**Background**

We lease equipment to family restaurants. At busy hours their staff spend much of the shift carrying dishes. We need a waiter robot shaped like a person, in blue and white, that takes one covered tray from the kitchen to a table, speaks to the guests and returns. We expect to place 150 a year.

**Goals**

- Carry 10 kg on a Gastronorm 1/1 tray (EN 631, 530 by 325 mm, 20 deep), held out in front with its rim 750 to 1,000 mm above the floor.
- Serve at 0.6 m/s, and climb 1:12 ramps.
- Run 8 hours on 48 V at an average of 70 W. Charge within 10 hours; staff can also swap the battery.
- Stop for people and chairs, within 0.3 m on the level. If it touches someone unseen, it must not keep pushing.
- Staff behind it can stop it at once. One person can then wheel it away, even with a flat battery.

**Constraints**

- At most 720 mm wide and 850 mm long, and 1.45 to 1.85 m tall. It turns round on the spot inside a 1.2 m circle.
- Mass 38 kg without load.
- With 10 kg aboard, 100 N on the tray's front edge must not tip it.
- It stays put on a 1:12 ramp when power fails.
- Floors carry a magnetic strip 50 mm wide, and 125 kHz cards mark the tables.
- Indoors; drinks are spilt on it and it is wiped down daily.
- Our technicians repair it on site with hand tools.
- Parts and assembly at most 3,500 euros each, and tooling at most 40,000 euros in all.

**Design reasoning**

**The tray wants to tip it over**

The tray decides the layout. A Gastronorm tray in front of a human figure puts its middle 322 mm ahead of the waist's axis and the cover's front edge at 487. I measure everything from that axis. Loaded, I reckon with about 53.5 kg, its centre 83 ahead and 547 up.

Turning on the spot calls for two wheels driven separately. Driven wheels at the back with casters in front would be simplest, but with the axle 175 behind the waist the tray's corner sweeps a 1.42 m circle. With the axle 25 ahead of the waist it sweeps 1.06 m. A single front caster would also leave only 99 mm from the centre of mass to the tipping line; two at the front and two at the back leave about 150 sideways. So I use four casters with the drives between them.

The front casters stand 237 ahead, as far as they can swivel inside the hem. Trailing, they touch the floor at 222, so the righting moment is 525 N × 0.139 m = 73 N m. The battery goes behind the axle, at 148. Placed 100 ahead instead, its 4.2 kg would move the centre forward by 20 of those 139 mm.

**Keeping two wheels on the floor among four casters**

With six wheels on a rigid plate, a dip lifts the driven ones. Each drive therefore hangs on a folded 4 mm S355 arm, which pivots in bronze bushes 155 ahead of the wheel and lets it move 12 mm each way. The spring gives 0.79 N/mm × 54 mm = 43 N. At 238 from the pivot that is 66 N at the wheel, and the drive's own weight brings it to about 97 N. The pivot is only 92 above the floor, so a braking force takes just 92/155 = 0.59 of itself off the tyre. Rubber pads end the travel.

A 1:12 ramp asks 44 N, and I allow 22 N for rolling: 66 N, or 2.5 N m a wheel on 150 mm tyres. A stock 60 W brushless motor gives about 4.5 N m (0.19 N m × 30 × 0.8) at 100 rpm, or 0.79 m/s. Its gearhead bearings carry the wheel, whose middle is 28 mm from the gearhead's face. Grip is scarcer than torque: at friction 0.3 the two tyres push with about 71 N, since driving presses them down by 0.59 of the push.

A spring-applied brake on each motor falls in when power goes. It gives 0.06 × 30 = 1.8 N m, or 24 N at the tyre. A T-handle under the back hem frees both brakes by cable, and a switch on each lever disables its driver.

**Arms that only look like arms**

Moving arms would be livelier. But tray, cover, carrier and food make about 14 kg, 358 ahead of the shoulders: 25 N m on each shoulder all day, over five times what my wheel drives give. Fixed arms need no motors, and the cost aim settles it.

Each arm is a bent steel tube, 25 by 1.5, inside plastic shells. With 100 N more on the front edge it sees 51 N m, and 51,000 / 614 mm³ = 83 MPa. A palm bar welded into its end carries the tray on two studs. Both tubes clamp into a 40 mm square shoulder bar, bolted to a 30 mm square mast. The mast's foot takes 92 N m, about 60 MPa. These pieces are S355. A 4 mm waist plate and four uprights lead the load to a 4 mm steel chassis plate. At this volume it is sawn or bent tube and laser-cut plate, with no press tools.

**Seamless skin that can't be trusted to size**

The skirt is 488 wide and 539 high. Injection tools for such shells would use up the tooling money; formed halves leave seams to fill, and hand lamination costs hours per shell. I rotomould closed PA6 bodies with a 3 mm wall, rout their openings and paint them.

Such shells scatter and swell by up to 1%, so I fix skirt, base cover and torso to the frame only at the waist. From there to the hem is 790 mm, which may be 8 out. The base cover hangs from the skirt and slides on four pins in slotted grommets, with 8 mm up or down and 4.5 in or out. The torso's neck slides on the mast. The head stands on its own sleeve. Foam gaskets close the waist, belt, hatch and control panel against spills.

The apron and battery door are vacuum-formed ABS, and the hatch is cut from flat ABS. The roll-top food cover and the tray are bought, because both are standard sizes.

**Seeing, and stopping**

Six magnetic sensors stand 41 apart over the 50 mm strip, so at least one is over it wherever it crosses the row. A card reader hangs behind them. Three ultrasonic sensors look out of the base. Four more sit in a rail under the tray's front, because the tray arrives before the base does. For what they miss, the controller watches motor current and an accelerometer, and drops the drive relay at about 35 N of push on the level. The stop button breaks the relay's coil circuit directly.

**Wiring, building and opening it up**

The pack feeds a 10 A fuse, the main switch, the relay and two converters. Motor and battery leads stay on the chassis and end in differently keyed plugs on the electronics panel. Leads from above pass the waist plate in bushings. No lead runs through an arm; the tray rail plugs into the torso's front.

The chassis is built first. The body is built on a stand, set on the chassis and held by six screws from below. Then come the electronics panel through the back hatch, shoulder bar, arms, carrier, head and battery. In service the pack slides out of the back door, the whole electronics panel passes the hatch, and the visor prises out of its rubber bead.

**Against the brief**

- Size: met, at 647 wide (720 allowed), 769 long with the release handle pulled (850), and 1,646 tall (1,450 to 1,850). Turning circle: met, 1.06 m of 1.2.
- Tray: met, a 530 by 325 tray with its rim at 883, between 750 and 1,000.
- Mass: missed. The parts add up to about 43.5 kg; 38 stays in the specification as the figure to work down to. The chassis plate, about 5 kg, saves 2.4 in aluminium of the same stiffness, and the 8 kg of shells save 1.3 at 2.5 mm. The frame and the tray's carrier must give up the other 1.8, and where has to be worked out. None of this goes in before the front casters have moved forward, since with less weight low down it tips sooner.
- Payload: met for a steady load, with 83 MPa in the arms against S355's yield of 355. The slit shoulder bar is the weakest piece, at an estimated 200 MPa under 150 N on the edge; to be tested. Fatigue at its slits, the tubes' screw holes and the mast's welded foot has to be worked out.
- 100 N on the loaded tray's edge: met on the level. The sprung wheels push up with 194 N, 197 mm behind the tipping line, so the rear casters lift at (73 − 38) / 0.265 = 132 N. Beyond that it rocks about 3.5 degrees forward, onto the drives' stop pads. Facing down a 1:12 ramp, about 80 N would tip it: missed there. The front casters and the hem must come 40 mm forward; rocked on the ramp, it then takes 525 N × 0.105 m / 0.344 m = 160 N. How the base cover, the chassis plate and the sensors in front make room for that has to be worked out. Taking the 5.5 kg out low on the waist's axis would put the centre 92 ahead and 600 up, which leaves 471 N × 0.088 m / 0.344 m = 120 N. The model below still lacks every change I call for here, and all of them, the lighter parts too, must be in before release.
- Speed: met, 0.79 m/s available for 0.6. Climbing 1:12: torque met, 2.5 of 4.5 N m; grip, 71 N against 66, to be tested.
- Stopping: to be tested. Slowing with 0.6 m/s² would take 0.30 m from 0.6 m/s, before any reaction time. So on the level the controller brakes with 0.9 m/s²; the rear casters lift only at about 1.5. That takes 0.6² / (2 × 0.9) = 0.20 m, and the other 0.10 m leave 0.17 s to react; whether both sensor rows are read in that time must be measured. With the relay dropped, the brakes' 48 N on 53.5 kg give the same 0.9 m/s². Both need friction of 0.29.
- Holding on the ramp: 48 N against 44 on the same floors, which is too thin to call met; to be tested. A robot already rolling down a ramp when power fails runs on further than on the level. So the controller takes ramps down at 0.3 m/s. The 4 N left over now stop the loaded 53.5 kg in 0.60 m; at 38 kg the ramp asks 39 N instead of 44, and the 9 N left over then stop the loaded 48 kg in 0.24 m. Whether such a stop lifts the rear casters is to be tested.
- Running time: 576 Wh / 70 W = 8.2 hours; the average draw is to be tested. That is a new pack run flat: once it has lost 3% of its capacity it falls short, so a larger pack, the room for it and the further weight to be saved for it have to be worked out. Charging: 12 Ah at 2 A takes 6 hours plus the taper; to be tested. Battery swap: met, though it takes a hex key and six screws.
- Seeing people, and letting go after a touch: to be tested. There is no bumper.
- Strip and cards: provided for, to be tested on the floor. Speech: a 3 W loudspeaker in the head; whether guests hear it in a full room is to be tested.
- Stop button: on its back, 1,160 up, it cuts both drives at once. The brakes' 0.20 m on the level is to be tested; down a ramp it is the 0.60 m above. Wheeling away: an estimated 15 to 25 N, to be tested; push at the waist, not the shoulders.
- Spills and daily wiping: to be tested. Repair with hand tools: met by changing units; an arm is changed whole, since its shells are bonded on.
- Cost: not costed; parts and assembly must be set against the 3,500 euros, and tooling against the 40,000, before release. Rotomoulded shells, fixed arms, stock drives and the bought cover serve it.

Some weak spots stay open. A front caster stopped dead by a step or cable cover tips the loaded robot from an estimated 0.66 m/s, close to serving speed, so routes must be free of them; whether they can be is a question to the buyer, still unanswered. With the casters moved and the 5.5 kg out, it takes about 0.66 × 170 / 139 × √(547 / 600) = 0.77 m/s. An empty, covered tray that only rests on its buffers tips off with 41 N on its front edge. So a catch on the carrier's back turns over the cover's rim and holds tray and cover down; 100 N on the front edge pulls on it with about 12 N. Staff must turn it shut by hand, and a tray left loose still tips, so the catch must get a spring that shuts it; the model has none yet. On the controller, the display's lead can reach the card reader's socket, which would put 12 V on a 3.3 V unit; its plug therefore has a pitch of 2 mm instead of 2.5 and doesn't go on there.

design.py (build123d, millimetres) builds the pieces and their assembly, and ends with product, the parts list, where each made piece names the folder of its shop programs. Its other words: bodies: what moves as one, the first standing still; joins: how the copies of a body hold; joints: a tree, each at 0 in the pose drawn; holds_by: the pair that keeps a setting, or hand, or load; stops: copies that meet at the end of a range; couples: gears, screws, belts and cables; rolls: how it runs on the floor; springs: their two ends; cables: drawn only; order: each copy with the way it comes from, and how far; show: about six seconds of the product at work; along: threaded on before the wire is fixed; carries: the load of its use; yearly: how many are made in a year; spec: the ratings, loads, sizes and flows of such a product; drives: what moves each axis; tools: tool points with their payload. Part 1 of 4:

FILE: design.py
"""Restaurant waiter robot: follows a magnetic floor strip on two driven wheels and carries one covered tray. It faces -y."""

import math
from functools import cache

from build123d import *


# ---- Shells. A row is (height, half width, front, back, fullness); fullness 2 is an ellipse ----
WALL, EDGE, CHIN = 3, 6, 20  # wall and edge radii
HEM, BELT, WAIST, NECK, NOD = 40, 290, 830, 1328, 9  # the head sits on a neck cut at NOD degrees
NUT_HEAD, GASKET_T, GASKET_HOLE = 1, 1.5, 11  # a rivet nut's head parts two shells by a seam; a foam gasket, squeezed by a third, shuts it against spills
# The body's shells are fixed to the frame at the waist only, and are free for 1% of scatter and swelling: the base cover slides up and outward on four pins, the torso's neck on the mast
HEM_FLOAT, NECK_GAP, COLLAR_HOLE = 8, 13, (0, 0, 32, 34.5, 3)  # room under the hem and over the neck, and the neck's hole round the mast
GUIDE_D, GUIDE_L, GUIDE_POINT, GUIDE_TAP, GUIDE_EYE = 9, 34, (3, 10), 12, 20  # the pins: their points' tip and length, their thread, and the height of their cross hole
GROMMET, GUIDE_SLIDE = (10, 14, 6, 18, 1.5), 8  # oval grommets: bore, hole, length and flange; each is this much longer than wide, and points at the waist's axis
BASE = ((HEM, 324, -292, 272, 3.3), (80, 319, -299, 272, 3), (135, 304, -301, 264, 2.65), (195, 283, -292, 249, 2.45), (250, 262, -269, 232, 2.45), (BELT, 247, -242, 219, 2.55))
SKIRT = ((BELT + NUT_HEAD, 244, -233, 220, 2.6), (400, 238, -225, 212, 2.6), (500, 224, -208, 196, 2.5), (600, 203, -184, 174, 2.5), (700, 177, -156, 148, 2.5), (770, 156, -133, 127, 2.5), (WAIST, 143, -118, 114, 2.5))
TORSO = ((WAIST + NUT_HEAD, 142, -117, 113, 2.5), (900, 140, -120, 114, 2.5), (980, 151, -133, 121, 2.5), (1060, 170, -146, 129, 2.6), (1130, 183, -135, 131, 2.7), (1190, 180, -106, 124, 2.7), (1228, 145, -79, 103, 2.4), (1258, 92, -63, 69, 2.1), (1279, 59, -57, 51, 2), (1305, 52, -57, 47, 2), (1345, 52, -57, 47, 2))
HEAD = ((1300, 82, -128, 70, 2.3), (1328, 103, -154, 100, 2.3), (1362, 123, -174, 124, 2.35), (1420, 142, -186, 146, 2.3), (1490, 150, -174, 154, 2.2), (1550, 139, -143, 139, 2.1), (1600, 104, -100, 103, 2), (1632, 60, -55, 58, 2), (1646, 16, -15, 15, 2))
BASE_WIDEST, SKIRT_WIDEST, TORSO_WIDEST, HEAD_WIDEST = 15, 15, 5, 0  # y of each shell's widest line
BASE_MOUTH = (0, -17, 556, 506, 215)  # an opening is (x, y, width, length, corner radius)
BELT_MOUTH = (0, -15, 420, 370, 150)
WAIST_MOUTH = (0, 0, 170, 170, 25)
WAIST_SEAL, WAIST_SEAL_W, BELT_SEAL_W = (244, 200, 70), 8, 22
TAB_ANGLES, BELT_ANGLES = (-35, 45), (-45, 0, 45)  # pins and screws round these openings
GUIDE_OUT, BELT_NUT_OUT = 19, 14
WAIST_SCREWS = [(x, y) for x in (-103, 103) for y in (-40, 40)]
RIVET_NUT_D, WIDE_HOLE, BIG_WASHER = 7, 6.6, (5.3, 15, 1.2)  # M5: a rivet nut's hole, a hole with play for the shells' scatter, a washer for plastic
WAIST_SLEEVE, WAIST_SLEEVE_HOLE = 8, 8.5  # steel sleeves keep the waist screws' pull off the skirt
DOOR_W, DOOR_H, DOOR_R, DOOR_T = 312, 168, 15, 2.2  # battery door in the base's back; a 2.5 sheet thins to this in forming
DOOR_Y, DOOR_Z, DOOR_LEAN = 267, 137, 10
DOOR_WINDOW = (0, DOOR_Z, 264, 132, 12)
DOOR_SCREWS = [(x, DOOR_Z + z) for x in (-144, 144) for z in (-45, 45)]
APRON_T, APRON_GLUE, APRON_FOOT, APRON_BACK = 2, 0.2, 293, -35
APRON_ARCH = ((0, 787), (85, 780), (135, 750), (197, 625))  # half of its top edge: three arcs
HATCH_FOOT, HATCH_LEAN = (192, 350), 10  # the flat on the skirt's back: (y, z) and its lean
HATCH_W, HATCH_H, HATCH_R, HATCH_UP, HATCH_T, HATCH_LAP = 260, 390, (37, 65), 144, 3, 22  # the whole electronics panel passes its window
HATCH_SCREWS = [(k * (HATCH_W - HATCH_LAP) / 2, y) for k in (-1, 1) for y in (-135, 0, 135)] + [(0, k * (HATCH_H - HATCH_LAP) / 2) for k in (-1, 1)]
TORSO_SIDE, TORSO_BACK = 175, 110  # flats for the shoulder caps and the control panel
PANEL_W, PANEL_H, PANEL_R, PANEL_Z, PANEL_T = 156, 204, 22, 1098, 3
PANEL_WINDOW = (0, 0, 110, 176, 12)
PANEL_SCREWS = [(x, y) for x in (-67, 67) for y in (-76, 76)]
KEYPAD_AT, STOP_AT, DISPLAY_AT, SWITCH_AT, SOCKET_AT = (0, -4), (-26, 62), (30, 62), (-28, -68), (28, -68)  # on the control panel
KEYPAD_W, KEYPAD_CUT, KEYPAD_SCREWS = 84, 62, [(x, y) for x in (-37, 37) for y in (-37, 37)]
DISPLAY_FACE, DISPLAY_BODY, DISPLAY_SCREWS = (48, 44), (40, 22, 12), [(0, -17), (0, 17)]
RAIL_SOCKET_Z, RAIL_SOCKET_HOLE, RAIL_SOCKET_L, LEAD_PLUG_L = 850, 16.5, 14, 42  # the rail's lead plugs into the torso's front, under the tray
VISOR_W, VISOR_LOW, VISOR_HIGH, VISOR_T, VISOR_SEAM, VISOR_LAP = 220, 1418, 1550, 2, 2, 9
BEAD_LIP, BEAD_T, RUBBER_SQUEEZE = 2, 1.2, 0.2  # the lips of the visor's rubber bead
EAR_X, EAR_Z, EAR_D, EAR_H = 147, 1494, 82, 32
EAR_POST, EAR_SPIGOT = 18, 10  # each ear is bonded on a post with a spigot
MOUTH_Z, MOUTH_D = 1351, 8.2
SPEAKER_Y, GRILLE_D, GRILLE_R = -88, 4, 11
SCARF = ((1140, 191, -138, 138, 2.7), (1190, 187, -112, 131, 2.7), (1231, 151, -86, 110, 2.4), (1262, 100, -78, 78, 2.1), (1284, 78, -78, 68, 2.1), (1308, 74, -74, 64, 2.1), (1345, 62, -66, 56, 2.1))
SCARF_EDGE = ((-142, 1244), (-80, 1160), (98, 1266))
SONAR_D, SONAR_HEAD, BASE_SONARS, BASE_SONAR_Z = 18.5, 23, (-160, 0, 160), 192  # holes for M18 barrels

# ---- Chassis and drives ----
DECK_Z, DECK_T, DECK_GAP = 70, 4, 12
DECK = DECK_Z + DECK_T
TAB_T, TAB_W, TAB_WEB, TAB_SCREW_IN, TAB_SCREW_PITCH = 2.5, 36, 5, 25, 18  # measured in from the base's opening
WHEEL_D, WHEEL_W, TRACK, HUB_D, HUB_L = 150, 36, 400, 128, 30
AXLE_Z = WHEEL_D / 2
SHAFT_D, SHAFT_OUT, KEY_W, KEY_L = 15, 10, 5, 22
GEAR_W, GEAR_L, MOTOR_L, GEAR_OFFSET, GEAR_PCD, GEAR_PILOT = 80, 44, 62, 15, 94, 34  # 80 mm gearhead, four M6 on a 94 circle
MOTOR_Y = -10
AXLE_Y = MOTOR_Y - GEAR_OFFSET  # the gearhead lies on its side, so the wheel stands ahead of its motor, nearer to the loaded robot's weight
BRAKE_D, BRAKE_L, GLAND_OUT = 34, 20, 21  # the brake's cover on the motor's tail, and the reach of the lead's gland from its axis
LEVER_OUT, LEVER_L, LEVER_W, LEVER_T, LEVER_THROW = 6, 29, 8, 3, 24  # each brake's hand release turns a cam on the motor's axis: its place off the cover, its length to the cable, its section, degrees
LEVER_PIN, SHEATH_STOP, SHEATH_D = 6, 22, 4  # the cam's spindle; the release cable's sheath ends in a flange this far behind it
GEAR_X = TRACK / 2 - WHEEL_W / 2 - SHAFT_OUT
GEAR_SCREWS = [(GEAR_PCD / 2 * math.cos(math.radians(a)), GEAR_OFFSET + GEAR_PCD / 2 * math.sin(math.radians(a))) for a in (45, 135, 225, 315)]
BRAKE_X = GEAR_X - GEAR_L - MOTOR_L - BRAKE_L
LEVER_X = BRAKE_X - LEVER_OUT
PIVOT_Y, PIVOT_Z, PIVOT_D, BUSH_D, BUSH_L, BUSH_FLANGE, PIVOT_PLAY = -180, 92, 10, 13, 7, 1.5, 0.5  # long, low arms, so that braking takes little load off the tyres
BUSH_FLANGE_D, BUSH_TIGHT, CLIP_GROOVE, CLIP_D = 18, 0.05, 1.1, 8
SWING_T, SWING_W, SWING = 4, 60, 4.5  # plate, width over the cheeks, degrees each way
NOSE_AHEAD, NOSE_UNDER, NOSE_OVER, SWING_KNEE, SWING_EDGE = 26, 12, 22, -110, 4  # the arm's nose about its pivot, where its plate dips through the chassis plate, and its rim round the gearhead
FORK_T, FORK_L = 3, 46
FORK_HOLES, FORK_DOWELS, DOWEL, DOWEL_PLAY = [(-13, -13), (13, 13)], [(-20, 15), (20, -15)], (5, 8), 0.1  # two dowels aim each fork; its screws stand clear of the pivot pin
PIVOT_X = GEAR_X + SWING_T - SWING_W / 2
FORK_W = SWING_W + 2 * (BUSH_FLANGE + PIVOT_PLAY + FORK_T)
SPRING_X, SPRING_Y, SPRING_SEAT, SPRING_D, SPRING_WIRE, SPRING_L, SPRING_FREE, SPRING_COILS = 150, 58, 101.5, 26, 2, 66, 120, 15
SPRING_SHELF, POST_SLOT = 32, (17, 15)  # the arm's shelf under the spring, and its room round the post
PAD_D, PAD_T, POST_D, POST_STOP = 24, 4, 10, 125
CASTERS = [(-160, -237), (160, -237), (-140, 160), (140, 160)]  # the front pair stands as far forward as it can swivel inside the hem, against the loaded tray's overhang
CASTER_BAY, CASTER_LOBE = 78, 72  # round each front caster: room in the base cover, and the chassis plate's lobe
CASTER_D, CASTER_W, CASTER_TRAIL, CASTER_PLATE, CASTER_T, CASTER_PITCH = 50, 20, 15, 52, 2.5, 40
CASTER_SCREWS = [(x + u * CASTER_PITCH / 2, y + v * CASTER_PITCH / 2) for x, y in CASTERS for u in (-1, 1) for v in (-1, 1)]
RELEASE_Y, RELEASE_Z, RELEASE_W, RELEASE_SCREWS = 222, 26, 48, [(-16, 204), (16, 204)]  # a handle under the hem's back frees both brakes; its bracket
RELEASE_D, RELEASE_L, RELEASE_ROD, RELEASE_PULL, RELEASE_COLLAR = 12, 40, 6, 12, (9, 3, 16)  # its barrel, rod and travel; the rod's collar: diameter, thickness, depth in the barrel
RELEASE_GRIP, RELEASE_OUT = (44, 8, 12), 36
READER_Y, READER_W, READER_DROP, READER_SCREWS = -165, 80, 20, [(x, y) for x in (-33, 33) for y in (-33, 33)]
BATTERY, BATTERY_Y, MAT_T, FOAM_T, BOX_T, BOX_FOOT = (250, 96, 95), 148, 5, 11, 1.5, 22
CUSHION, CUSHION_FREE, SIDE_FOAM, BOX_PLAY = (50, 30), 15, 3, 2  # squeezed foam presses the pack against the box's lip and holds it between the box's sides
PACK_BACK, PACK_Z = BATTERY_Y + BATTERY[1] / 2, DECK + MAT_T
PACK_GRIP, PACK_GRIP_Z, PACK_GRIP_BAR = (110, 30, 18), 100, 8  # the pack's handle: width, reach and height
MAT_W, MAT_END, MAT_NOSE, MAT_RAMP = 210, 219, 0.5, 30  # the mat runs out to the chassis plate's edge in a ramp
FLANGE_Y, FLANGE_Z, FLANGE_H = PACK_BACK + FOAM_T - NUT_HEAD, 190, 25  # the box's roof turns up at its mouth, and carries the stop and the main fuse
STOP_W, STOP_LOW, STOP_HIGH, CUSHION_Z = 70, 140, 198, 157
STOP_SCREWS, FUSE_AT = [(x, FLANGE_Z) for x in (-22, 22)], (78, FLANGE_Z)
PACK_PLUG, PACK_SOCKET, PACK_POLES = (85, 150), 8, 7.2  # the pack's XT60 socket behind the door: x and z, depth, pitch
BOX_X = BATTERY[0] / 2 + BOX_PLAY + BOX_T / 2
BOX_SCREWS = [(x * (BOX_X + 14), BATTERY_Y + y) for x in (-1, 1) for y in (-36, 47)]
DRIVE_LEAD_D, LEAD_CLIP_X, LEAD_CLIP_T, CLIP_STUDS = 7, 118, 1.2, [(-106, 120), (106, 120)]  # P-clips on the box's roof hold the motors' leads outside the frame's feet
JUNCTION_AT, EARTH_AT, BASE_HUB_Y = (0, -104), (190, 100), -217
DECK_CABLE_HOLE, CABLE_HOLE_D = (60, -150), 24  # every bushing passes its leads' plugs
LIGHTENING = [(-76, -146, 48, 36, 12), (0, -165, 44, 60, 12), (0, 148, 170, 70, 20)]

# ---- Track sensors ----
PROBES, PROBE_Y, PROBE_Z, PROBE_TIP, PROBE_L = [41 * (k - 2.5) for k in range(6)], -250, 10, 10, 52
SHELF_Z, SHELF_W, SHELF_T, SHELF_WEB, SHELF_SCREWS = 42, 232, 1.5, -233, [(-70, -214), (70, -214)]

# ---- Welded frame ----
UPRIGHT, UPRIGHT_WALL, UPRIGHT_X, UPRIGHT_Y = 20, 1.5, 70, 70
FOOT_L, FOOT_W, FOOT_T, FOOT_SCREWS, FOOT_NUT_T = 212, 30, 4, (-96, 0, 96), 5  # screwed from below, so that the body lifts off the chassis
FOOT_HOLE, FOOT_COLLAR = 8, (7.9, 0.75)  # DIN 929 M6: the sheet's hole, and the collar that centres the nut in it
WAIST_T, WAIST_W, WAIST_D, LOOM_HOLES, LOOM_D = 4, 232, 186, [(-48, 25), (48, 25)], 32
WAIST_Z = WAIST - WALL - WAIST_T
MAST, MAST_WALL, MAST_Y, MAST_TOP = 30, 1.5, -5, 1458
GUSSET_L, GUSSET_H, GUSSET_T = 120, 50, 2.5  # they lead the tray's moment from the mast's sides toward the uprights
NECK_PLATE_D, NECK_PLATE_T, NECK_HOLE, NECK_NOTCH = 88, 3, 50, (12, 1.5)  # the notch passes the mast's rivet nuts
SLEEVE, SLEEVE_WALL, SLEEVE_TOP = 35, 1.5, MAST_TOP + 8  # the head's sleeve slips over the mast until its bushing lands
NECK_SCREWS = [(x, y) for x in (-26, 26) for y in (-26, 26)]
BAR, BAR_WALL, BAR_L, BAR_PAD_T, BAR_SCREWS = 40, 2, 496, 6, [(x, z) for x in (-30, 30) for z in (-11, 11)]
BAR_KEY_D, BAR_SLIT_W, BAR_SLIT_IN, CLAMP = 11, 3, 65, (30, 34, 6)  # each end is slit, and a screw through two plates shuts it on the arm tube

# ---- Arms. Their rows run forward from the upper arm's axis: (distance, half width, low, high, fullness) ----
ARM_X, SHOULDER_Z, FOREARM_Z, TOE_IN = 228, 1154, 816, 6.5
ARM_Y = MAST_Y + MAST / 2 + BAR_PAD_T + BAR / 2
CAP_SIDE, CAP_PLAY = 55, 1.5  # each cap has a flat facet in front and behind
TAPE_T, TAPE = 1, (-23, 0, 50, 72, 6)  # foam tape bonds the caps to the torso
CAP_X = TORSO_SIDE + TAPE_T
COVER_T, COVER_PLAY, COVER_EDGE = 2, 0.2, 4  # printed covers' wall, play in glued seats once they are dressed to fit, small edge radius
CAP_WINDOW, KEY_HOLE, ARM_MOUTH, ELBOW_MOUTH, ELBOW_UP, SOCKET_FLOOR = (0, 0, 58, 50, 5), 14, 42, 56, 4, 18
CAP = ((0, 58, -58, 57, 3.6), (40, 58, -59, 56, 3.6), (70, 57, -54, 50, 3.4), (95, 50, -41, 37, 3), (108, 35, -25, 22, 2.5), (114, 11, -8, 7, 2))
UPPER_ARM = ((27, 843), (27, 870), (29, 915), (34, 1000), (38, 1085), (38, 1128))  # radius, height
FOREARM = ((-44, 8, -4, 12, 2), (-37, 23, -19, 28, 2), (-18, 37, -33, 41, 2.2), (10, 41, -37, 45, 2.3), (60, 40, -37, 42, 2.4), (130, 37, -35, 34, 2.4), (200, 35, -33, 25, 2.4), (255, 33, -31, 16, 2.4), (285, 29, -28, 6, 2.3), (310, 20, -22, -3, 2.2), (326, 8, -17, -9, 2))
HAND = ((255, 33, -13, 13, 3.5), (300, 37, -13, 13, 3.5), (360, 38, -12, 13, 3.3), (420, 35, -10, 12, 3), (455, 26, -7, 11, 2.7), (471, 16, -4, 9, 2.4), (477, 7, -1, 7, 2.2))
WRIST, PALM = HAND[0][0], HAND[0][2] + 0.5
STUDS, STUD_LENGTHS = (272, 395), (80, 70)
TUBE_D, TUBE_WALL, TUBE_BEND, TUBE_TOP, TUBE_END = 25, 1.5, 50, 1180, 222
BAR_SEAT, CROSS_HOLE = TUBE_D + 0.1, 6.2
PALM_BAR = (20, 8, 182, 412)  # width, thickness, from, to
TONGUE_W, TONGUE_OUT, TONGUE_TAPER, TUBE_SLOT = 32, 4, 20, PALM_BAR[1] + 0.2  # the bar's wide tail stands out through a slot in each side of the tube, for four fillet welds
WRIST_SLOT, STUD_HOLE, SPACER_HOLE = (29, PALM_BAR[1] + COVER_PLAY), 8, 13
SOCKET_D, TUBE_HOLE_D, ARM_HOLE_D = 2 * (UPPER_ARM[0][0] + COVER_PLAY), TUBE_D + 2 * COVER_PLAY, 2 * (UPPER_ARM[-1][0] + CAP_PLAY)

# ---- Tray, rail and dome ----
TRAY_Y, TRAY_W, TRAY_D, TRAY_H, TRAY_RIMS, TRAY_SLOPE, TRAY_T, TRAY_R = -322, 530, 325, 20, (35, 20), 12, 0.8, 12  # EN 631 Gastronorm 1/1; rims at the ends and sides
RAIL_L, RAIL_H, RAIL_D, RAIL_WALL, RAIL_Y, RAIL_Z = 406, 30, 20, 1, -450, 841
RAIL_SONARS = [122 * (k - 1.5) for k in range(4)]
CARRIER_Z, CARRIER_T, BUFFER_T, BUFFER_D, SPACER_D, SPACER_WALL = RAIL_Z + RAIL_H / 2, 2, 5, 28, 12, 2.5
RIB_X, RIB_FRONT, RIB_L, RIB_H, RIB_T = 164, -438, 232, 12, 3  # ribs under the carrier bear buffers at the tray's front and rear edges
EDGE_BUFFERS = [(x, y) for y in (RIB_FRONT + 6, RIB_FRONT + RIB_L - 6) for x in (-RIB_X, RIB_X)]
TRAY_Z = CARRIER_Z + CARRIER_T + BUFFER_T
SPLITTER, SPLITTER_AT = (70, 26, 20), (RAIL_SONARS[1], -400)  # the rail sensors' junction
RIM_Z = TRAY_Z + TRAY_H
DOME_T, DOME_FOOT, DOME_LAP, DOME_DRAFT = 2, 13, 12, 3  # wall, the pivots' height over the flange, how far each half reaches past them, and the ends' lean
DOME_SKIRT, DOME_PLAY, DOME_WINDOW, DOME_BEAD = 6, 0.5, (0, 0, 444, 284, 28), (6, 1.5)  # the flange's skirt goes round the tray's rim; a bead stiffens the hood's edge
DOME_Z = RIM_Z + DOME_T + DOME_FOOT
CATCH_X, CATCH_Y, CATCH_Z, CATCH_W, CATCH_ROOT, CATCH_POST = 60, -140, DOME_Z - DOME_FOOT + 0.5, 20, -220, -151  # a catch turns over the cover's flange, beside the rail's lead; its bracket's width, root and upright
HOOD, LID = (234, 155, 35), (229, 150, 30)  # half length, radius, edge radius
GRIP_L, GRIP_OUT, GRIP_T, GRIP_ROOM, LID_OPEN = 280, 14, 3, 18, 82.5  # a ledge on two ribs, with room for fingers under it; it stops the open lid on the hood
TRUNNION_D, BOSS_D, BOSS_H, TRUNNION_PLAY = 8, 16, 3, 0.3  # the lid's pivots and their bosses

# ---- Electrics. Places on the electronics panel are (x, z), seen from the front ----
RACK_W, RACK_LOW, RACK_HIGH, RACK_T, RACK_R = 210, 326, 640, 3, (8, 20)
RACK_Y = UPRIGHT_Y + UPRIGHT / 2 + NUT_HEAD
RACK_SCREWS = [(x, z) for x in (-UPRIGHT_X, UPRIGHT_X) for z in (432, 631)]
DRIVERS, CONVERTERS = [(-74, 376), (74, 376)], [(-83, 476), (83, 476)]
RELAY_AT, STRIP_AT, VOICE_AT, RADIO_AT, STRIP_WAYS = (0, 494), (0, 452), (-91, 575), (91, 575), 10
DRIVER, CONVERTER, RELAY, FUSE, STRIP, MODULE = (61, 96, 28), (44, 74, 22), (30, 56, 32), (22, 66, 20), (26, 110, 18), (28, 70, 14)  # width, length, height
LUG = 4  # a unit's two screws stand this far in from its ends
SOCKET, SOCKET_MOUTH, SOCKET_TAIL, PLUG_NOSE, PLUG_L = (16, 48, 16), -3, 12, 8, 20  # keyed sockets for the leads that leave the panel: where their mouth and terminals lie, and their plugs' lengths
SOCKETS = {"Right drive": ((-28, 352), (9, 22), -1), "Left drive": ((28, 352), (9, 22), 1), "Supply": ((0, 352), (8, 18), 1), "Switch": ((0, 412), (7, 14), 1)}  # place, mouth, side of the key
SPEAKER_MOUTH, SPEAKER_L, VOICE_SOCKET, SMALL_PLUG = (7.5, 4), 28, 21, 6  # the loudspeaker's lead has a plug at each end
BOARD_T, CONTROLLER, CONTROLLER_Z, CONTROLLER_POST = 1.6, (150, 100), 572, 10
CONTROLLER_HOLES = [(x, y) for x in (-70, 0, 70) for y in (-45, 45)]
PLUG_ROW = 36  # the controller's plugs stand in two rows, this far above and below its middle: JST XH, but the 12 V supply's is a Molex Micro-Fit 3.0
UPPER_PLUGS = {"track": -56, "rail": -33, "base": -12.5, "reader": 6, "eyes": 20, "stop": 32, "keypad": 49}
END_PLUGS = {"charge": (-60, 10), "pack": (-60, -14), "display": (62, 10)}  # between the rows; the first two are JST VH, the display's is a JST PH, which doesn't go on the card reader's pins
LEAD_D = {"track": 5, "rail": 4.5, "base": 4, "reader": 4, "eyes": 3.5, "stop": 3, "keypad": 4, "charge": 5, "display": 3}  # the cables that come from above
OVER_RACK, COMB_W, COMB_LAP, COMB_T = RACK_HIGH + 10, 126, 16, 6  # a rubber comb grips them where they cross the panel's top
COMB_SLITS = {**UPPER_PLUGS, "charge": -44.5, "display": 40.5}
LOWER_PLUGS = {"voice": -58, "right drive": -36, "supply": -14, "relay": 10, "left drive": 36, "radio": 58}
EYE_PLUGS = {"eyes": (-24, -27), "mouth": (24, -27)}  # on the eye board's back
EYE_BOARD, EYE_Y, EYE_Z, EYE_HOLES, EYE_POST, EYE_T = (180, 74), -84, 1496, [(0, -20), (0, 24)], 8, 2
EYE_SCREWS = (1436, 1449)
HEART_X, HEART_T, LED_PITCH, LEAD_PITCH = 50, 3, 10, 2.54
HEART = (".oo.oo.", "ooooooo", "ooooooo", ".ooooo.", "..ooo..", "...o...")
LEDS = [(side * HEART_X + (k - 3) * LED_PITCH, (2.5 - row) * LED_PITCH) for side in (-1, 1) for row, line in enumerate(HEART) for k, dot in enumerate(line) if dot == "o"]

LOW = (Align.CENTER, Align.CENTER, Align.MIN)
HIGH = (Align.CENTER, Align.CENTER, Align.MAX)
CUT = Mode.SUBTRACT
SIDES = (-1, 1)


# ---- Sculpted bodies ----
def blend(rows):
    """The row at any share of the way along a smooth curve through the given rows."""
    steps = [math.dist(a[:4], b[:4]) for a, b in zip(rows, rows[1:])]
    rates = [[(v - u) / h for u, v in zip(a, b)] for a, b, h in zip(rows, rows[1:], steps)]
    inner = [[(p * g + q * h) / (g + h) for p, q in zip(a, b)] for a, b, h, g in zip(rates, rates[1:], steps, steps[1:])]
    slopes = [[2 * r - s for r, s in zip(rates[0], inner[0])], *inner, [2 * r - s for r, s in zip(rates[-1], inner[-1])]]

    def row(share):
        s, k = share * sum(steps), 0
        while k < len(steps) - 1 and s > steps[k]:
            s, k = s - steps[k], k + 1
        t, h = s / steps[k], steps[k]
        return [(1 + 2 * t) * (1 - t) ** 2 * a + t * (1 - t) ** 2 * h * p + t * t * (3 - 2 * t) * b + t * t * (t - 1) * h * q for a, b, p, q in zip(rows[k], rows[k + 1], slopes[k], slopes[k + 1])]

    return row


def spot(row, angle, widest):
    """A point on one row's outline."""
    z, half, front, back, n = row
    c, s = math.cos(angle), math.sin(angle)
    r = (abs(c) ** n + abs(s) ** n) ** (-1 / n)
    middle = (back + front) / 2
    widest = middle if widest is None else widest
    return Vector(half * r * c, widest + (back - front) / 2 * r * s + (middle - widest) * (r * s) ** 2, z)


def sunk(row, share, angle, widest, depth):
    """The point that lies depth under the surface."""
    p = spot(row(share), angle, widest)
    return p - (spot(row(share), angle + 1e-4, widest) - p).cross(spot(row(share + 1e-5), angle, widest) - p).normalized() * depth


def share_at(row, share, angle, widest, depth, up, level):
    """The share of the way at which the point that lies depth under the surface is at that level along up."""
    for _ in range(12):
        z = sunk(row, share, angle, widest, depth).dot(up)
        share += (level - z) * 1e-4 / (sunk(row, share + 1e-4, angle, widest, depth).dot(up) - z)
    return share


@cache
def skin(rows, widest=None, depth=0, ends=None, folds=0):
    """A smooth solid along z through the rows; with depth, the body that lies that far under it. A flat end is (level, tilt, edge radius). Cloth has folds."""
    row, count, around, lines = blend(rows), 3 * len(rows), 32, []
    steps = [0.2 * i / count + 0.4 * (1 - math.cos(math.pi * i / count)) for i in range(count + 1)]  # closer at the ends
    for k in range(around):
        angle, rims, span = math.pi / 2 + 2 * math.pi * k / around, [], []
        for way, (level, tilt, edge) in zip(SIDES, ends or ((rows[0][0], 0, 0), (rows[-1][0], 0, 0))):
            radius, up = edge or depth, Vector(0, -math.sin(math.radians(tilt)), math.cos(math.radians(tilt)))
            span.append(share_at(row, max(way, 0), angle, widest, radius, up, level - way * radius))
            centre = sunk(row, span[-1], angle, widest, radius)
            out = sunk(row, span[-1], angle, widest, radius - 1) - centre
            rims.append([centre + (out * (1 - t / 4) + up * way * t / 4).normalized() * (radius - depth) for t in range(5)] if edge else [])
        shares = [span[0] + (span[1] - span[0]) * t for t in steps]
        side = [sunk(row, s, angle, widest, depth - folds * math.sin(math.pi * s) ** 2 * s * (1 + math.sin(26 * s + 3 * angle))) for s in shares]
        lines.append((rims[0][::-1], side, rims[1]))
    bands = [[Wire([Edge.make_spline(list(ring), periodic=True, parameters=list(range(around + 1)))]) for ring in zip(*band)] for band in zip(*lines) if band[0]]
    if len(bands) == 1:
        return Solid.make_loft(bands[0])
    return Solid(Shell([Face(bands[0][0]), *(face for band in bands for face in Shell.make_loft(band).faces()), Face(bands[-1][-1])]))


def inset(rows, wall):
    """The rows of the room inside a thin cover."""
    return tuple((s, half - wall, low + wall, high - wall, n) for s, half, low, high, n in rows)


def front_of(body, x, z, pick=min):
    """The plane that touches a body's front at x, z; with max, its back."""
    point, normal = pick(body.faces().sort_by(SortBy.AREA)[-1].find_intersection_points(Axis((x, -1000, z), (0, 1, 0))), key=lambda hit: hit[0].Y)
    return Plane(point, x_dir=Vector(0, 0, 1).cross(normal), z_dir=normal)


def opening(x, y, width, length, radius):
    """A rounded rectangle, as a sketch."""
    with BuildSketch() as sketch:
        with Locations((x, y)):
            RectangleRounded(width, length, radius)
    return sketch.sketch


def base_mouth(gap=0, bay=CASTER_BAY):
    """The opening under the base cover, with a bay for each front caster; with gap, the chassis plate's outline."""
    x, y, width, length, radius = BASE_MOUTH
    with BuildSketch() as sketch:
        add(opening(x, y, width - 2 * gap, length - 2 * gap, radius - gap))
        with Locations(*[Location(place, 90) for place in CASTERS[:2]]):
            Circle(bay / 2)
        fillet([v for v in vertices() if math.dist((abs(v.X), v.Y), CASTERS[1]) < bay / 2 + 0.01], 10)
    return sketch.sketch


def round_opening(mouth, angles, out):
    """(x, y, angle) of places that stand off a rounded opening's sides and corners, left and right."""
    x, y, width, length, radius = mouth
    right = [(width / 2 - radius + (radius + out) * math.cos(math.radians(a)), y + (length / 2 - radius) * ((a > 0) - (a < 0)) + (radius + out) * math.sin(math.radians(a)), a) for a in angles]
    return right + [(-u, v, 180 - a) for u, v, a in right]


def folded(points, thickness, radius):
    """The section of a folded strip, from the corners of its middle line."""
    points = [Vector(*p) for p in points]
    ways = [(b - a).normalized() for a, b in zip(points, points[1:])]
    lefts = [Vector(-w.Y, w.X) for w in (ways[0], *ways, ways[-1])]
    shifts = [(a + b) / (1 + a.dot(b)) * thickness / 2 for a, b in zip(lefts, lefts[1:])]
    face = Face(Wire.make_polygon([p - s for p, s in zip(points, shifts)] + [p + s for p, s in zip(points, shifts)][::-1]))
    for p, s, a, b in zip(points[1:], shifts[1:], ways, ways[1:]):
        inward = s * math.copysign(1, a.cross(b).Z)
        for corner, r in ((p + inward, radius), (p - inward, radius + thickness)):
            face = face.fillet_2d(r, [face.vertices().sort_by_distance(corner)[0]])
    return face


FORWARD = Plane.XZ.location  # lays a body's rows along -y
HATCH_FLAT = Plane((0, *HATCH_FOOT), x_dir=(-1, 0, 0), z_dir=(0, math.cos(math.radians(HATCH_LEAN)), math.sin(math.radians(HATCH_LEAN))))
HATCH_PLANE = Plane(HATCH_FLAT.from_local_coords((0, HATCH_UP)), x_dir=HATCH_FLAT.x_dir, z_dir=HATCH_FLAT.z_dir)
DOOR_PLANE = Plane((0, DOOR_Y, DOOR_Z), x_dir=(-1, 0, 0), z_dir=(0, math.cos(math.radians(DOOR_LEAN)), math.sin(math.radians(DOOR_LEAN))))
PANEL_PLANE = Plane((0, TORSO_BACK, PANEL_Z), x_dir=(-1, 0, 0), z_dir=(0, 1, 0))
NECK_UP = Vector(0, -math.sin(math.radians(NOD)), math.cos(math.radians(NOD)))
NECK_DROP = NUT_HEAD + NECK_PLATE_T / 2
NECK_PLANE = Plane(Vector(0, MAST_Y, NECK - NECK_DROP) + NECK_UP * NECK_DROP, x_dir=(1, 0, 0), z_dir=NECK_UP)  # the head's underside
COLLAR_PLANE = Plane(Vector(0, MAST_Y, NECK - NECK_GAP - WALL / 2) + NECK_UP * WALL / 2, x_dir=(1, 0, 0), z_dir=NECK_UP)  # the torso's top
NECK_LEVEL, COLLAR_LEVEL = NECK_PLANE.origin.dot(NECK_UP), COLLAR_PLANE.origin.dot(NECK_UP)
VISOR_Z, VISOR_H = (VISOR_LOW + VISOR_HIGH) / 2, VISOR_HIGH - VISOR_LOW
VISOR_WINDOW = (0, VISOR_Z, VISOR_W, VISOR_H, 4)
BAR_WINDOW = (ARM_Y + 4, SHOULDER_Z, BAR + 3 * CLAMP[2] + 6, BAR + 10, 4)  # wide enough for the clamp plates to pass behind the shoulder pad
GUIDES = round_opening(BASE_MOUTH, TAB_ANGLES, GUIDE_OUT)
GUIDE_SLOTS = [Location((x, y), math.degrees(math.atan2(y, x))) for x, y, _ in GUIDES]
GUIDE_Z = HEM - GROMMET[4] - HEM_FLOAT
BELT_NUTS = round_opening(BELT_MOUTH, BELT_ANGLES, BELT_NUT_OUT)
TABS = [Location((x, y, 0), (0, 0, a)) for x, y, a in round_opening(BASE_MOUTH, TAB_ANGLES, 0)]
TAB_SCREWS = [tuple((tab * Pos(-TAB_SCREW_IN, k * TAB_SCREW_PITCH / 2)).position)[:2] for tab in TABS for k in SIDES]
FORK_SCREWS, DOWELS = ([(side * PIVOT_X + x, PIVOT_Y + y) for side in SIDES for x, y in holes] for holes in (FORK_HOLES, FORK_DOWELS))
READER_PLACES = [(x, READER_Y + y) for x, y in READER_SCREWS]
FRAME_SCREWS = [(x, side * UPRIGHT_Y) for side in SIDES for x in FOOT_SCREWS]
GRILLE = [(0, SPEAKER_Y)] + [(GRILLE_R * math.cos(k * math.pi / 3), SPEAKER_Y + GRILLE_R * math.sin(k * math.pi / 3)) for k in range(6)]
ARMS = [Location((side * ARM_X, ARM_Y, FOREARM_Z), (0, 0, -side * TOE_IN)) for side in SIDES]
STUD_PLACES = [[tuple((arm * Pos(0, -s)).position)[:2] for arm in ARMS] for s in STUDS]
EYE_WEB = EYE_Z - EYE_BOARD[1] / 2 + 3


@cache
def base_body(depth=0):
    return skin(BASE, BASE_WIDEST, depth, ((HEM, 0, EDGE), (BELT, 0, EDGE)))


@cache
def skirt_body(depth=0):
    """The skirt, with a flat for the hatch that rounds off into the hem and the waist."""
    hem, top, flat = BELT + NUT_HEAD + depth - 0.4, WAIST - depth + 0.4, HATCH_PLANE.offset(-depth).origin
    edge = [(flat.Y - (z - flat.Z) * math.tan(math.radians(HATCH_LEAN)), z) for z in (hem, top)]
    with BuildPart() as part:
        with BuildSketch(Plane.YZ):
            Polygon(*edge, (-300, top), (-300, hem), align=None)
            fillet(vertices().sort_by(Axis.X)[-2:], EDGE + 2 - depth)
        extrude(amount=300, both=True)
        add(skin(SKIRT, SKIRT_WIDEST, depth, ((BELT + NUT_HEAD, 0, EDGE), (WAIST, 0, EDGE))), mode=Mode.INTERSECT)
    return part.part


@cache
def torso_body(depth=0):
    body = skin(TORSO, TORSO_WIDEST, depth, ((WAIST + NUT_HEAD, 0, EDGE), (COLLAR_LEVEL, NOD, EDGE))).split(PANEL_PLANE.offset(-depth), Keep.BOTTOM)
    return body.split(Plane.YZ.offset(TORSO_SIDE - depth), Keep.BOTTOM).split(Plane.YZ.offset(depth - TORSO_SIDE), Keep.TOP)


@cache
def head_body(depth=0):
    """The head, with flats for the ears."""
    body = skin(HEAD, HEAD_WIDEST, depth, ((NECK_LEVEL, NOD, CHIN), (HEAD[-1][0], 0, 0)))
    return body.split(Plane.YZ.offset(EAR_X - depth), Keep.BOTTOM).split(Plane.YZ.offset(depth - EAR_X), Keep.TOP)


def visor_block(less):
    return Solid.make_box(VISOR_W - 2 * less, 200, VISOR_H - 2 * less, Plane((less - VISOR_W / 2, -240, VISOR_LOW + less)))


@cache
def base_sonar_planes():
    return [front_of(skin(BASE, BASE_WIDEST), x, BASE_SONAR_Z) for x in BASE_SONARS]


@cache
def door_planes():
    return [front_of(skin(BASE, BASE_WIDEST), x, z, max) for x, z in DOOR_SCREWS]


@cache
def mouth_plane():
    return front_of(skin(HEAD, HEAD_WIDEST), 0, MOUTH_Z)


@cache
def rail_socket_plane():
    return front_of(skin(TORSO, TORSO_WIDEST), 0, RAIL_SOCKET_Z)


def shouldered(width, height, radii):
    """A rectangle with one radius at its lower corners and another at its upper ones."""
    with BuildSketch() as sketch:
        Rectangle(width, height)
        for end, radius in zip((0, -1), radii):
            fillet(vertices().group_by(Axis.Y)[end], radius)
    return sketch.sketch


def hatch_outline(less=0):
    """The hatch; less its lap, the window under it."""
    return shouldered(HATCH_W - 2 * less, HATCH_H - 2 * less, [r - less for r in HATCH_R])


def apron_outline():
    """The apron seen from the front."""
    top, shoulder, corner, side = APRON_ARCH
    with BuildSketch() as sketch:
        with BuildLine():
            crown = ThreePointArc((-shoulder[0], shoulder[1]), top, shoulder)
            turn = TangentArc(shoulder, corner, tangent=crown % 1)
            flank = TangentArc(corner, side, tangent=turn % 1)
            mirror([turn, flank], Plane.YZ)
            Polyline(side, (300, side[1]), (300, APRON_FOOT), (-300, APRON_FOOT), (-300, side[1]), (-side[0], side[1]))
        make_face()
    return sketch.sketch


# ---- Shells ----
def make_base_cover():
    with BuildPart() as part:
        add(base_body())
        add(base_body(WALL), mode=CUT)
        with BuildSketch(Plane.XY.offset(HEM)):
            add(base_mouth())
            with Locations(*GUIDE_SLOTS):
                SlotCenterToCenter(GUIDE_SLIDE, GROMMET[1])
        with BuildSketch(Plane.XY.offset(BELT)):
            add(opening(*BELT_MOUTH))
            with Locations(*[p[:2] for p in BELT_NUTS]):
                Circle(WIDE_HOLE / 2)
        with BuildSketch(*base_sonar_planes()):
            Circle(SONAR_D / 2)
        with BuildSketch(*door_planes()):
            Circle(RIVET_NUT_D / 2)
        extrude(amount=WALL + 2, both=True, mode=CUT)
        with BuildSketch(Plane.XZ):
            add(opening(*DOOR_WINDOW))
        extrude(amount=-300, mode=CUT)
    return part.part


def make_battery_door():
    """About its crown; it follows the base's back and lies on four rivet nuts."""
    local = DOOR_PLANE.location.inverse()
    with BuildPart() as part:
        with BuildSketch():
            RectangleRounded(DOOR_W, DOOR_H, DOOR_R)
        extrude(amount=50, both=True)
        add(local * skin(BASE, BASE_WIDEST, -NUT_HEAD - DOOR_T), mode=Mode.INTERSECT)
        add(local * skin(BASE, BASE_WIDEST, -NUT_HEAD), mode=CUT)
        with Locations(*[local * plane.location for plane in door_planes()]):
            Cylinder(WIDE_HOLE / 2, 10, mode=CUT)
    return part.part


def make_skirt():
    with BuildPart() as part:
        add(skirt_body())
        add(skirt_body(WALL), mode=CUT)
        with BuildSketch(Plane.XY.offset(BELT + NUT_HEAD)):
            add(opening(*BELT_MOUTH))
            with Locations(*[p[:2] for p in BELT_NUTS]):
                Circle(RIVET_NUT_D / 2)
        with BuildSketch(Plane.XY.offset(WAIST)):
            add(opening(*WAIST_MOUTH))
            with Locations(*WAIST_SCREWS):
                Circle(WAIST_SLEEVE_HOLE / 2)
        with BuildSketch(HATCH_PLANE):
            add(hatch_outline(HATCH_LAP))
            with Locations(*HATCH_SCREWS):
                Circle(RIVET_NUT_D / 2)
        extrude(amount=WALL + 2, both=True, mode=CUT)
    return part.part


def make_apron():
    with BuildPart() as part:
        with BuildSketch(Plane.XZ.offset(-APRON_BACK)):
            add(apron_outline())
        extrude(amount=250)
        add(skin(SKIRT, SKIRT_WIDEST, -APRON_GLUE - APRON_T), mode=Mode.INTERSECT)
        add(skin(SKIRT, SKIRT_WIDEST, -APRON_GLUE), mode=CUT)
    return part.part


def make_hatch():
    with BuildPart() as part:
        with BuildSketch():
            add(hatch_outline())
            with Locations(*HATCH_SCREWS):
                Circle(WIDE_HOLE / 2, mode=CUT)
        extrude(amount=HATCH_T)
    return part.part


def gasket(outside, inside, nuts=(), thickness=GASKET_T):
    with BuildPart() as part:
        with BuildSketch():
            add(outside)
            add(inside, mode=CUT)
            if nuts:
                with Locations(*nuts):
                    Circle(GASKET_HOLE / 2, mode=CUT)
        extrude(amount=thickness)
    return part.part


def make_hatch_gasket():
    return gasket(hatch_outline(1), hatch_outline(HATCH_LAP), HATCH_SCREWS)


def make_belt_gasket():
    x, y, width, length, radius = BELT_MOUTH
    return gasket(opening(x, y, width + 2 * BELT_SEAL_W, length + 2 * BELT_SEAL_W, radius + BELT_SEAL_W), opening(*BELT_MOUTH), [p[:2] for p in BELT_NUTS])


def make_waist_gasket():
    width, length, radius = WAIST_SEAL
    return gasket(opening(0, 0, *WAIST_SEAL), opening(0, 0, width - 2 * WAIST_SEAL_W, length - 2 * WAIST_SEAL_W, radius - WAIST_SEAL_W))


def make_panel_gasket():
    return gasket(opening(0, 0, PANEL_W - 2, PANEL_H - 2, PANEL_R - 1), opening(*PANEL_WINDOW), PANEL_SCREWS)


def make_cap_tape():
    return gasket(opening(*TAPE), opening(*CAP_WINDOW), thickness=TAPE_T)


def make_torso():
    with BuildPart() as part:
        add(torso_body())
        add(torso_body(WALL), mode=CUT)
        with BuildSketch(Plane.XY.offset(WAIST + NUT_HEAD)):
            add(opening(*WAIST_MOUTH))
            with Locations(*WAIST_SCREWS):
                Circle(RIVET_NUT_D / 2)
        with BuildSketch(COLLAR_PLANE):
            add(opening(*COLLAR_HOLE))
        with BuildSketch(rail_socket_plane()):
            Circle(RAIL_SOCKET_HOLE / 2)
        with BuildSketch(PANEL_PLANE):
            add(opening(*PANEL_WINDOW))
            with Locations(*PANEL_SCREWS):
                Circle(RIVET_NUT_D / 2)
        extrude(amount=WALL + 2, both=True, mode=CUT)
        with BuildSketch(Plane.YZ):
            add(opening(*BAR_WINDOW))
        extrude(amount=TORSO_SIDE + 1, both=True, mode=CUT)
    return part.part


def make_control_panel():
    with BuildPart() as part:
        with BuildSketch():
            RectangleRounded(PANEL_W, PANEL_H, PANEL_R)
            with Locations(*PANEL_SCREWS):
                Circle(WIDE_HOLE / 2, mode=CUT)
            with Locations(KEYPAD_AT):
                RectangleRounded(KEYPAD_CUT, KEYPAD_CUT, 2, mode=CUT)
                with Locations(*KEYPAD_SCREWS):
                    Circle(3 / 2, mode=CUT)
            with Locations(DISPLAY_AT):
                RectangleRounded(DISPLAY_BODY[0] + 2, DISPLAY_BODY[1] + 2, 2, mode=CUT)
                with Locations(*DISPLAY_SCREWS):
                    Circle(3 / 2, mode=CUT)
            with Locations(STOP_AT):
                Circle(22.3 / 2, mode=CUT)  # IEC 60947-5-1 hole, 22 mm
            with Locations(SWITCH_AT):
                Circle(19.2 / 2, mode=CUT)
            with Locations(SOCKET_AT):
                Circle(16.2 / 2, mode=CUT)  # GX16 socket
        extrude(amount=PANEL_T)
    return part.part


def make_head():
    with BuildPart() as part:
        add(head_body())
        add(head_body(WALL), mode=CUT)
        with BuildSketch(NECK_PLANE):
            Circle(NECK_HOLE / 2)
            with Locations(*NECK_SCREWS):
                Circle(RIVET_NUT_D / 2)
            with Locations(*GRILLE):
                Circle(GRILLE_D / 2)
        with BuildSketch(mouth_plane()):
            Circle(MOUTH_D / 2)
        with BuildSketch(*[Plane((side * EAR_X, 0, EAR_Z), z_dir=(side, 0, 0)) for side in SIDES]):
            Circle(EAR_SPIGOT / 2)
        extrude(amount=WALL + 2, both=True, mode=CUT)
        with BuildSketch(Plane.XZ):
            add(opening(*VISOR_WINDOW))
        extrude(amount=250, mode=CUT)
    return part.part


def make_visor():
    with BuildPart() as part:
        add(visor_block(VISOR_SEAM))
        add(skin(HEAD, HEAD_WIDEST), mode=Mode.INTERSECT)
        add(skin(HEAD, HEAD_WIDEST, VISOR_T), mode=CUT)
    return part.part


def make_visor_bead():
    """A rubber glazing strip, bonded round the visor. Its lips grip the head's wall, and it is prised out to reach the eyes."""
    x, z, width, height, radius = VISOR_WINDOW
    with BuildPart() as groove:
        with BuildSketch(Plane.XZ):
            add(opening(x, z, width + 4 * BEAD_LIP, height + 4 * BEAD_LIP, radius))
            add(opening(*VISOR_WINDOW), mode=CUT)
        extrude(amount=250)
        add(skin(HEAD, HEAD_WIDEST, RUBBER_SQUEEZE), mode=Mode.INTERSECT)
        add(skin(HEAD, HEAD_WIDEST, WALL - RUBBER_SQUEEZE), mode=CUT)
    with BuildPart() as part:
        with BuildSketch(Plane.XZ):
            add(opening(x, z, width + 2 * BEAD_LIP, height + 2 * BEAD_LIP, radius + BEAD_LIP))
        extrude(amount=250)
        add(visor_block(VISOR_LAP), mode=CUT)
        add(skin(HEAD, HEAD_WIDEST, RUBBER_SQUEEZE - BEAD_T), mode=Mode.INTERSECT)
        add(skin(HEAD, HEAD_WIDEST, WALL - RUBBER_SQUEEZE + BEAD_T), mode=CUT)
        add(visor_block(VISOR_SEAM).cut(skin(HEAD, HEAD_WIDEST, VISOR_T)), mode=CUT)
        add(groove.part, mode=CUT)
    return part.part


def make_ear():
    with BuildPart() as part:
        with BuildSketch(Plane.XZ):
            Ellipse(EAR_D / 2, EAR_H)
            Ellipse(EAR_D / 2 - COVER_T, EAR_H - COVER_T, mode=CUT)
            Rectangle(EAR_POST, 2 * EAR_H - COVER_T)
            Rectangle(EAR_D, EAR_D, align=Align.MIN, mode=Mode.INTERSECT)
        revolve(axis=Axis.Z)
        Cylinder(EAR_SPIGOT / 2 - COVER_PLAY, WALL, align=HIGH)
        chamfer(part.edges().sort_by(Axis.Z)[0], 0.5)
    return part.part


def make_scarf():
    """A neckerchief: its point lies on the right of the chest and its knot on the left shoulder."""
    leaf = ((0, 6, -5, 5, 2), (22, 11, -5, 5, 2), (50, 17, -7, 7, 2), (80, 22, -14, 12, 2), (100, 15, -10, 8, 2), (110, 3, -2, 2, 2))
    with BuildPart() as part:
        with BuildSketch(Plane.XZ):
            Polygon(*SCARF_EDGE, (SCARF_EDGE[-1][0], SCARF[-1][0]), (SCARF_EDGE[0][0], SCARF[-1][0]), align=None)
        extrude(amount=200, both=True)
        split(bisect_by=NECK_PLANE.offset(-1), keep=Keep.BOTTOM)
        split(bisect_by=Plane((0, -150, 1150), z_dir=(0, -1, 2)))
        add(skin(SCARF, TORSO_WIDEST, folds=6), mode=Mode.INTERSECT)
        with Locations((82, 22, 1281)):
            Sphere(13)
        with Locations(Plane((86, 24, 1280), x_dir=(0, 1, 0), z_dir=(11, 0, -4))):
            add(skin(leaf))
        add(skin(TORSO, TORSO_WIDEST), mode=CUT)
    return part.part

# ---- Arms: built about the elbow, the forearm pointing along -y ----
def cap_body(side, depth=0):
    """A shoulder cap, about the middle of its root."""
    body = at((0, 0, 0), (side, 0, 0), (0, side, 0)) * skin(CAP, None, depth, ((0, 0, COVER_EDGE), (CAP[-1][0], 0, 0)))
    return body.split(Plane.XZ.offset(CAP_SIDE - depth), Keep.BOTTOM).split(Plane.XZ.offset(depth - CAP_SIDE), Keep.TOP)


def shoulder_cap(side):
    with BuildPart() as part:
        add(cap_body(side))
        add(cap_body(side, WALL), mode=CUT)
        with BuildSketch(Plane.YZ):
            add(opening(*CAP_WINDOW))
        extrude(amount=WALL + 2, both=True, mode=CUT)
        with Locations((side * (ARM_X - CAP_X), 0, 0)):
            Cylinder(ARM_HOLE_D / 2, 80, align=HIGH, mode=CUT)
            with Locations(Plane.ZX):  # way in for the arm's clamp screw
                Cylinder(KEY_HOLE / 2, 80, align=LOW, mode=CUT)
    return part.part


def make_left_shoulder_cap():
    return shoulder_cap(1)


def make_right_shoulder_cap():
    return shoulder_cap(-1)


def upper_arm_body(depth=0):
    line = [(r - depth, z - FOREARM_Z) for r, z in UPPER_ARM]
    (lower, low), (upper, high) = (line[0][0], line[0][1] + depth), (line[-1][0], line[-1][1] - depth)
    with BuildPart() as part:
        with BuildSketch(Plane.XZ):
            with BuildLine():
                Spline(*line[1:-1], tangents=((0, 1), (0, 1)))
                FilletPolyline(line[-2], (upper, high), (0, high), radius=EDGE - depth)
                FilletPolyline(line[1], (lower, low), (0, low), radius=COVER_EDGE - depth)
                Line((0, low), (0, high))
            make_face()
        revolve(axis=Axis.Z)
    return part.part


def make_upper_arm():
    with BuildPart() as part:
        add(upper_arm_body())
        add(upper_arm_body(WALL), mode=CUT)
        with Locations((0, 0, UPPER_ARM[1][1] - FOREARM_Z)):
            Cylinder(TUBE_HOLE_D / 2, 300, align=LOW, mode=CUT)
            Cylinder(ARM_MOUTH / 2, 50, align=HIGH, mode=CUT)
    return part.part


def forearm_body(depth=0):
    """From the elbow's seam to its tip."""
    rows = inset(FOREARM[2:-1], depth) + ((FOREARM[-1][0] - depth, 6, -15, -10, 2),) if depth else FOREARM
    return (FORWARD * skin(rows)).split(Plane.XZ.offset(depth))


def make_forearm():
    with BuildPart() as part:
        add(forearm_body())
        add(forearm_body(WALL), mode=CUT)
        with Locations(Plane((0, 0, ELBOW_UP), z_dir=BACK)):
            Cylinder(ELBOW_MOUTH / 2, 2 * WALL + 2, mode=CUT)
        with Locations((0, 0, SOCKET_FLOOR)):
            Cylinder(SOCKET_D / 2, 50, align=LOW, mode=CUT)
        with Locations((0, -WRIST, PALM)):  # seat for the hand
            Box(100, 100, 50, align=(Align.CENTER, Align.MAX, Align.MIN), mode=CUT)
        with Locations((0, -STUDS[0], 0)):
            Cylinder(STUD_HOLE / 2, 80, mode=CUT)
    return part.part


def make_elbow_cap():
    room = ((-38, 15, -11, 19, 2), (-31, 28, -24, 32, 2.1), *FOREARM[2:5])
    with BuildPart() as part:
        add(FORWARD * skin(FOREARM))
        add(FORWARD * skin(inset(room, WALL)), mode=CUT)
        split(bisect_by=Plane.XZ, keep=Keep.BOTTOM)
        with Locations((0, 0, SOCKET_FLOOR)):
            Cylinder(SOCKET_D / 2, 50, align=LOW, mode=CUT)
    return part.part


def hand_body(depth=0):
    """A paddle, flat where it lies on the forearm."""
    rows = inset(HAND[:-2], depth) + ((HAND[-2][0] - 2, 13, -1, 6, 2.4), (HAND[-1][0] - depth, 5, 1, 5, 2.2)) if depth else HAND
    body = FORWARD * skin(rows)
    return body.split(Plane.XY.offset(PALM + depth)).split(Plane.XZ.offset(WRIST + depth)) if depth else body.split(Plane.XY.offset(PALM))


def make_hand():
    with BuildPart() as part:
        add(hand_body())
        add(hand_body(WALL), mode=CUT)
        with BuildSketch(Plane.XZ.offset(WRIST)):
            SlotOverall(*WRIST_SLOT)
        extrude(amount=WALL + 1, both=True, mode=CUT)
        with Locations(*[(0, -s, 0) for s in STUDS]):
            Cylinder(SPACER_HOLE / 2, 30, align=LOW, mode=CUT)
            Cylinder(STUD_HOLE / 2, 30, align=HIGH, mode=CUT)
    return part.part


def arm_tube(side):
    top = TUBE_TOP - FOREARM_Z
    with BuildPart() as part:
        with BuildLine():
            FilletPolyline((0, 0, top), (0, 0, 0), (0, -TUBE_END, 0), radius=TUBE_BEND)
        with BuildSketch(Plane.XY.offset(top)):
            Circle(TUBE_D / 2)
            Circle(TUBE_D / 2 - TUBE_WALL, mode=CUT)
        sweep()
        with Locations(Plane((0, 0, SHOULDER_Z - FOREARM_Z), z_dir=cross_screw_way(side))):
            Cylinder(CROSS_HOLE / 2, 2 * TUBE_D, mode=CUT)
        with BuildSketch(Plane.YZ):
            with Locations((-TUBE_END, 0)):
                SlotCenterToCenter(2 * (TUBE_END - PALM_BAR[2]), TUBE_SLOT)
        extrude(amount=TUBE_D, both=True, mode=CUT)
    return part.part


def cross_screw_way(side):
    return (-side * math.sin(math.radians(TOE_IN)), math.cos(math.radians(TOE_IN)), 0)


def make_left_arm_tube():
    return arm_tube(1)


def make_right_arm_tube():
    return arm_tube(-1)


def make_palm_bar():
    width, thickness, start, end = PALM_BAR
    shoulder = TUBE_END + TONGUE_OUT
    edge = [(TONGUE_W / 2, -start), (TONGUE_W / 2, -shoulder), (width / 2, -shoulder - TONGUE_TAPER), (width / 2, -end)]
    with BuildPart() as part:
        with BuildSketch():
            Polygon(*[(-x, y) for x, y in edge], *edge[::-1], align=None)
            fillet(vertices(), 3)
            with Locations(*[(0, -s) for s in STUDS]):
                Circle(6 / 2, mode=CUT)
        extrude(amount=thickness)
    return part.part


# ---- Tray carrier and dome ----
SPACER_L = CARRIER_Z - FOREARM_Z - PALM_BAR[1] / 2
TRAY_WELL = (TRAY_W - 2 * TRAY_RIMS[0], TRAY_D - 2 * TRAY_RIMS[1])
TRAY_FLOOR = tuple(w - 2 * TRAY_SLOPE for w in TRAY_WELL)
CARRIER_WINDOW = (0, 25, 310, 150, 20)
CLIP_W, CLIP_H, REAR_CLIP_H, CLIP_X, CLIP_OUT = 40, 12, 23.5, 122, 2  # the rear clips reach up to the tray's rim


def make_spacer():
    with BuildPart() as part:
        Cylinder(SPACER_D / 2, SPACER_L, align=LOW)
        Cylinder(SPACER_D / 2 - SPACER_WALL, SPACER_L, align=LOW, mode=CUT)
    return part.part


def make_carrier():
    """A stainless frame with six clips that locate the tray, built about the tray's middle."""
    lean = TRAY_SLOPE / TRAY_H
    knees = [w / 2 + CLIP_OUT - lean * (BUFFER_T + CARRIER_T / 2) for w in TRAY_FLOOR]
    with BuildPart() as part:
        with BuildSketch():
            RectangleRounded(2 * knees[0] - 8, 2 * knees[1] - 8, 10)
            add(opening(*CARRIER_WINDOW), mode=CUT)
            with Locations(*[(x, y - TRAY_Y) for pair in STUD_PLACES for x, y in pair]):
                Circle(7 / 2, mode=CUT)
        extrude(amount=CARRIER_T)
        pair = [-CLIP_X, CLIP_X]
        for turn, knee, places, high in ((0, knees[0], [0], CLIP_H), (180, knees[0], [0], CLIP_H), (90, knees[1], pair, REAR_CLIP_H), (270, knees[1], pair, CLIP_H)):
            for at in places:
                with BuildSketch(Plane(Rot(0, 0, turn) * Plane.XZ.offset(at).location)):
                    add(folded([(knee - 8, CARRIER_T / 2), (knee, CARRIER_T / 2), (knee + lean * high, CARRIER_T / 2 + high)], CARRIER_T, CARRIER_T))
                extrude(amount=CLIP_W / 2, both=True)
        fillet([e for e in part.edges() if e.center().Z > CLIP_H and e.length < 2 * CARRIER_T], 4)
    return part.part


def make_carrier_rib():
    with BuildPart() as part:
        with BuildSketch():
            Rectangle(RIB_L, RIB_H, align=Align.MIN)
            fillet(vertices().group_by(Axis.Y)[-1], 6)
        extrude(amount=RIB_T)
    return part.part


def make_catch_bracket():
    """Reaches from under the carrier's back edge up behind the tray's rim; x = 0 is its middle."""
    low, top = CARRIER_Z - CARRIER_T / 2, CATCH_Z - CARRIER_T / 2
    with BuildPart() as part:
        with BuildSketch(Plane.YZ):
            add(folded([(CATCH_ROOT, low), (CATCH_POST, low), (CATCH_POST, top), (CATCH_Y + 9, top)], CARRIER_T, CARRIER_T))
        extrude(amount=CATCH_W / 2, both=True)
        with Locations((0, CATCH_Y, top)):
            Cylinder(4.5 / 2, 10, mode=CUT)
    return part.part


def make_tray_catch():
    """About its screw, which is just tight enough to let it turn by hand. Drawn shut."""
    with BuildPart() as part:
        with BuildSketch():
            with Locations((0, -7)):
                RectangleRounded(14, 32, 4)
            Circle(4.3 / 2, mode=CUT)
        extrude(amount=CARRIER_T)
    return part.part


def make_rail():
    with BuildPart() as part:
        with BuildSketch(Plane.YZ):
            RectangleRounded(RAIL_D, RAIL_H, 2)
            RectangleRounded(RAIL_D - 2 * RAIL_WALL, RAIL_H - 2 * RAIL_WALL, 2 - RAIL_WALL, mode=CUT)
        extrude(amount=RAIL_L / 2, both=True)
        with Locations(*[Plane((x, 0, 0), z_dir=(0, -1, 0)) for x in RAIL_SONARS]):
            Cylinder(SONAR_D / 2, 2 * RAIL_D, mode=CUT)
    return part.part


def make_buffer():
    with BuildPart() as part:
        Cylinder(BUFFER_D / 2, BUFFER_T, align=LOW)
        Cylinder(6.25, BUFFER_T, align=LOW, mode=CUT)
    return part.part


def make_tray():
    with BuildPart() as part:
        with BuildSketch(Plane.XY.offset(TRAY_H - TRAY_T)):
            RectangleRounded(TRAY_W, TRAY_D, TRAY_R)
        extrude(amount=TRAY_T)
        for less, mode in ((0, Mode.ADD), (TRAY_T, CUT)):
            with BuildSketch(Plane.XY.offset(less)):
                RectangleRounded(TRAY_FLOOR[0] - less, TRAY_FLOOR[1] - less, 14)
            with BuildSketch(Plane.XY.offset(TRAY_H)):
                RectangleRounded(TRAY_WELL[0] - 2 * less, TRAY_WELL[1] - 2 * less, 14 + TRAY_SLOPE - less)
            loft(mode=mode)
    return part.part


def barrel(size, depth=0):
    """The part above the flange of a barrel about the x axis; with depth, the room inside its wall."""
    half, radius, edge = (v - depth for v in size)
    crown = half - radius * math.tan(math.radians(DOME_DRAFT))
    with BuildPart() as part:
        with BuildSketch(Plane.XZ):
            Polygon((-half, 0), (half, 0), (crown, radius), (-crown, radius), align=None)
            fillet(vertices().group_by(Axis.Y)[-1], edge)
        revolve(axis=Axis.X)
    return part.part.rotate(Axis.X, 180).split(Plane.XY.offset(-DOME_FOOT))
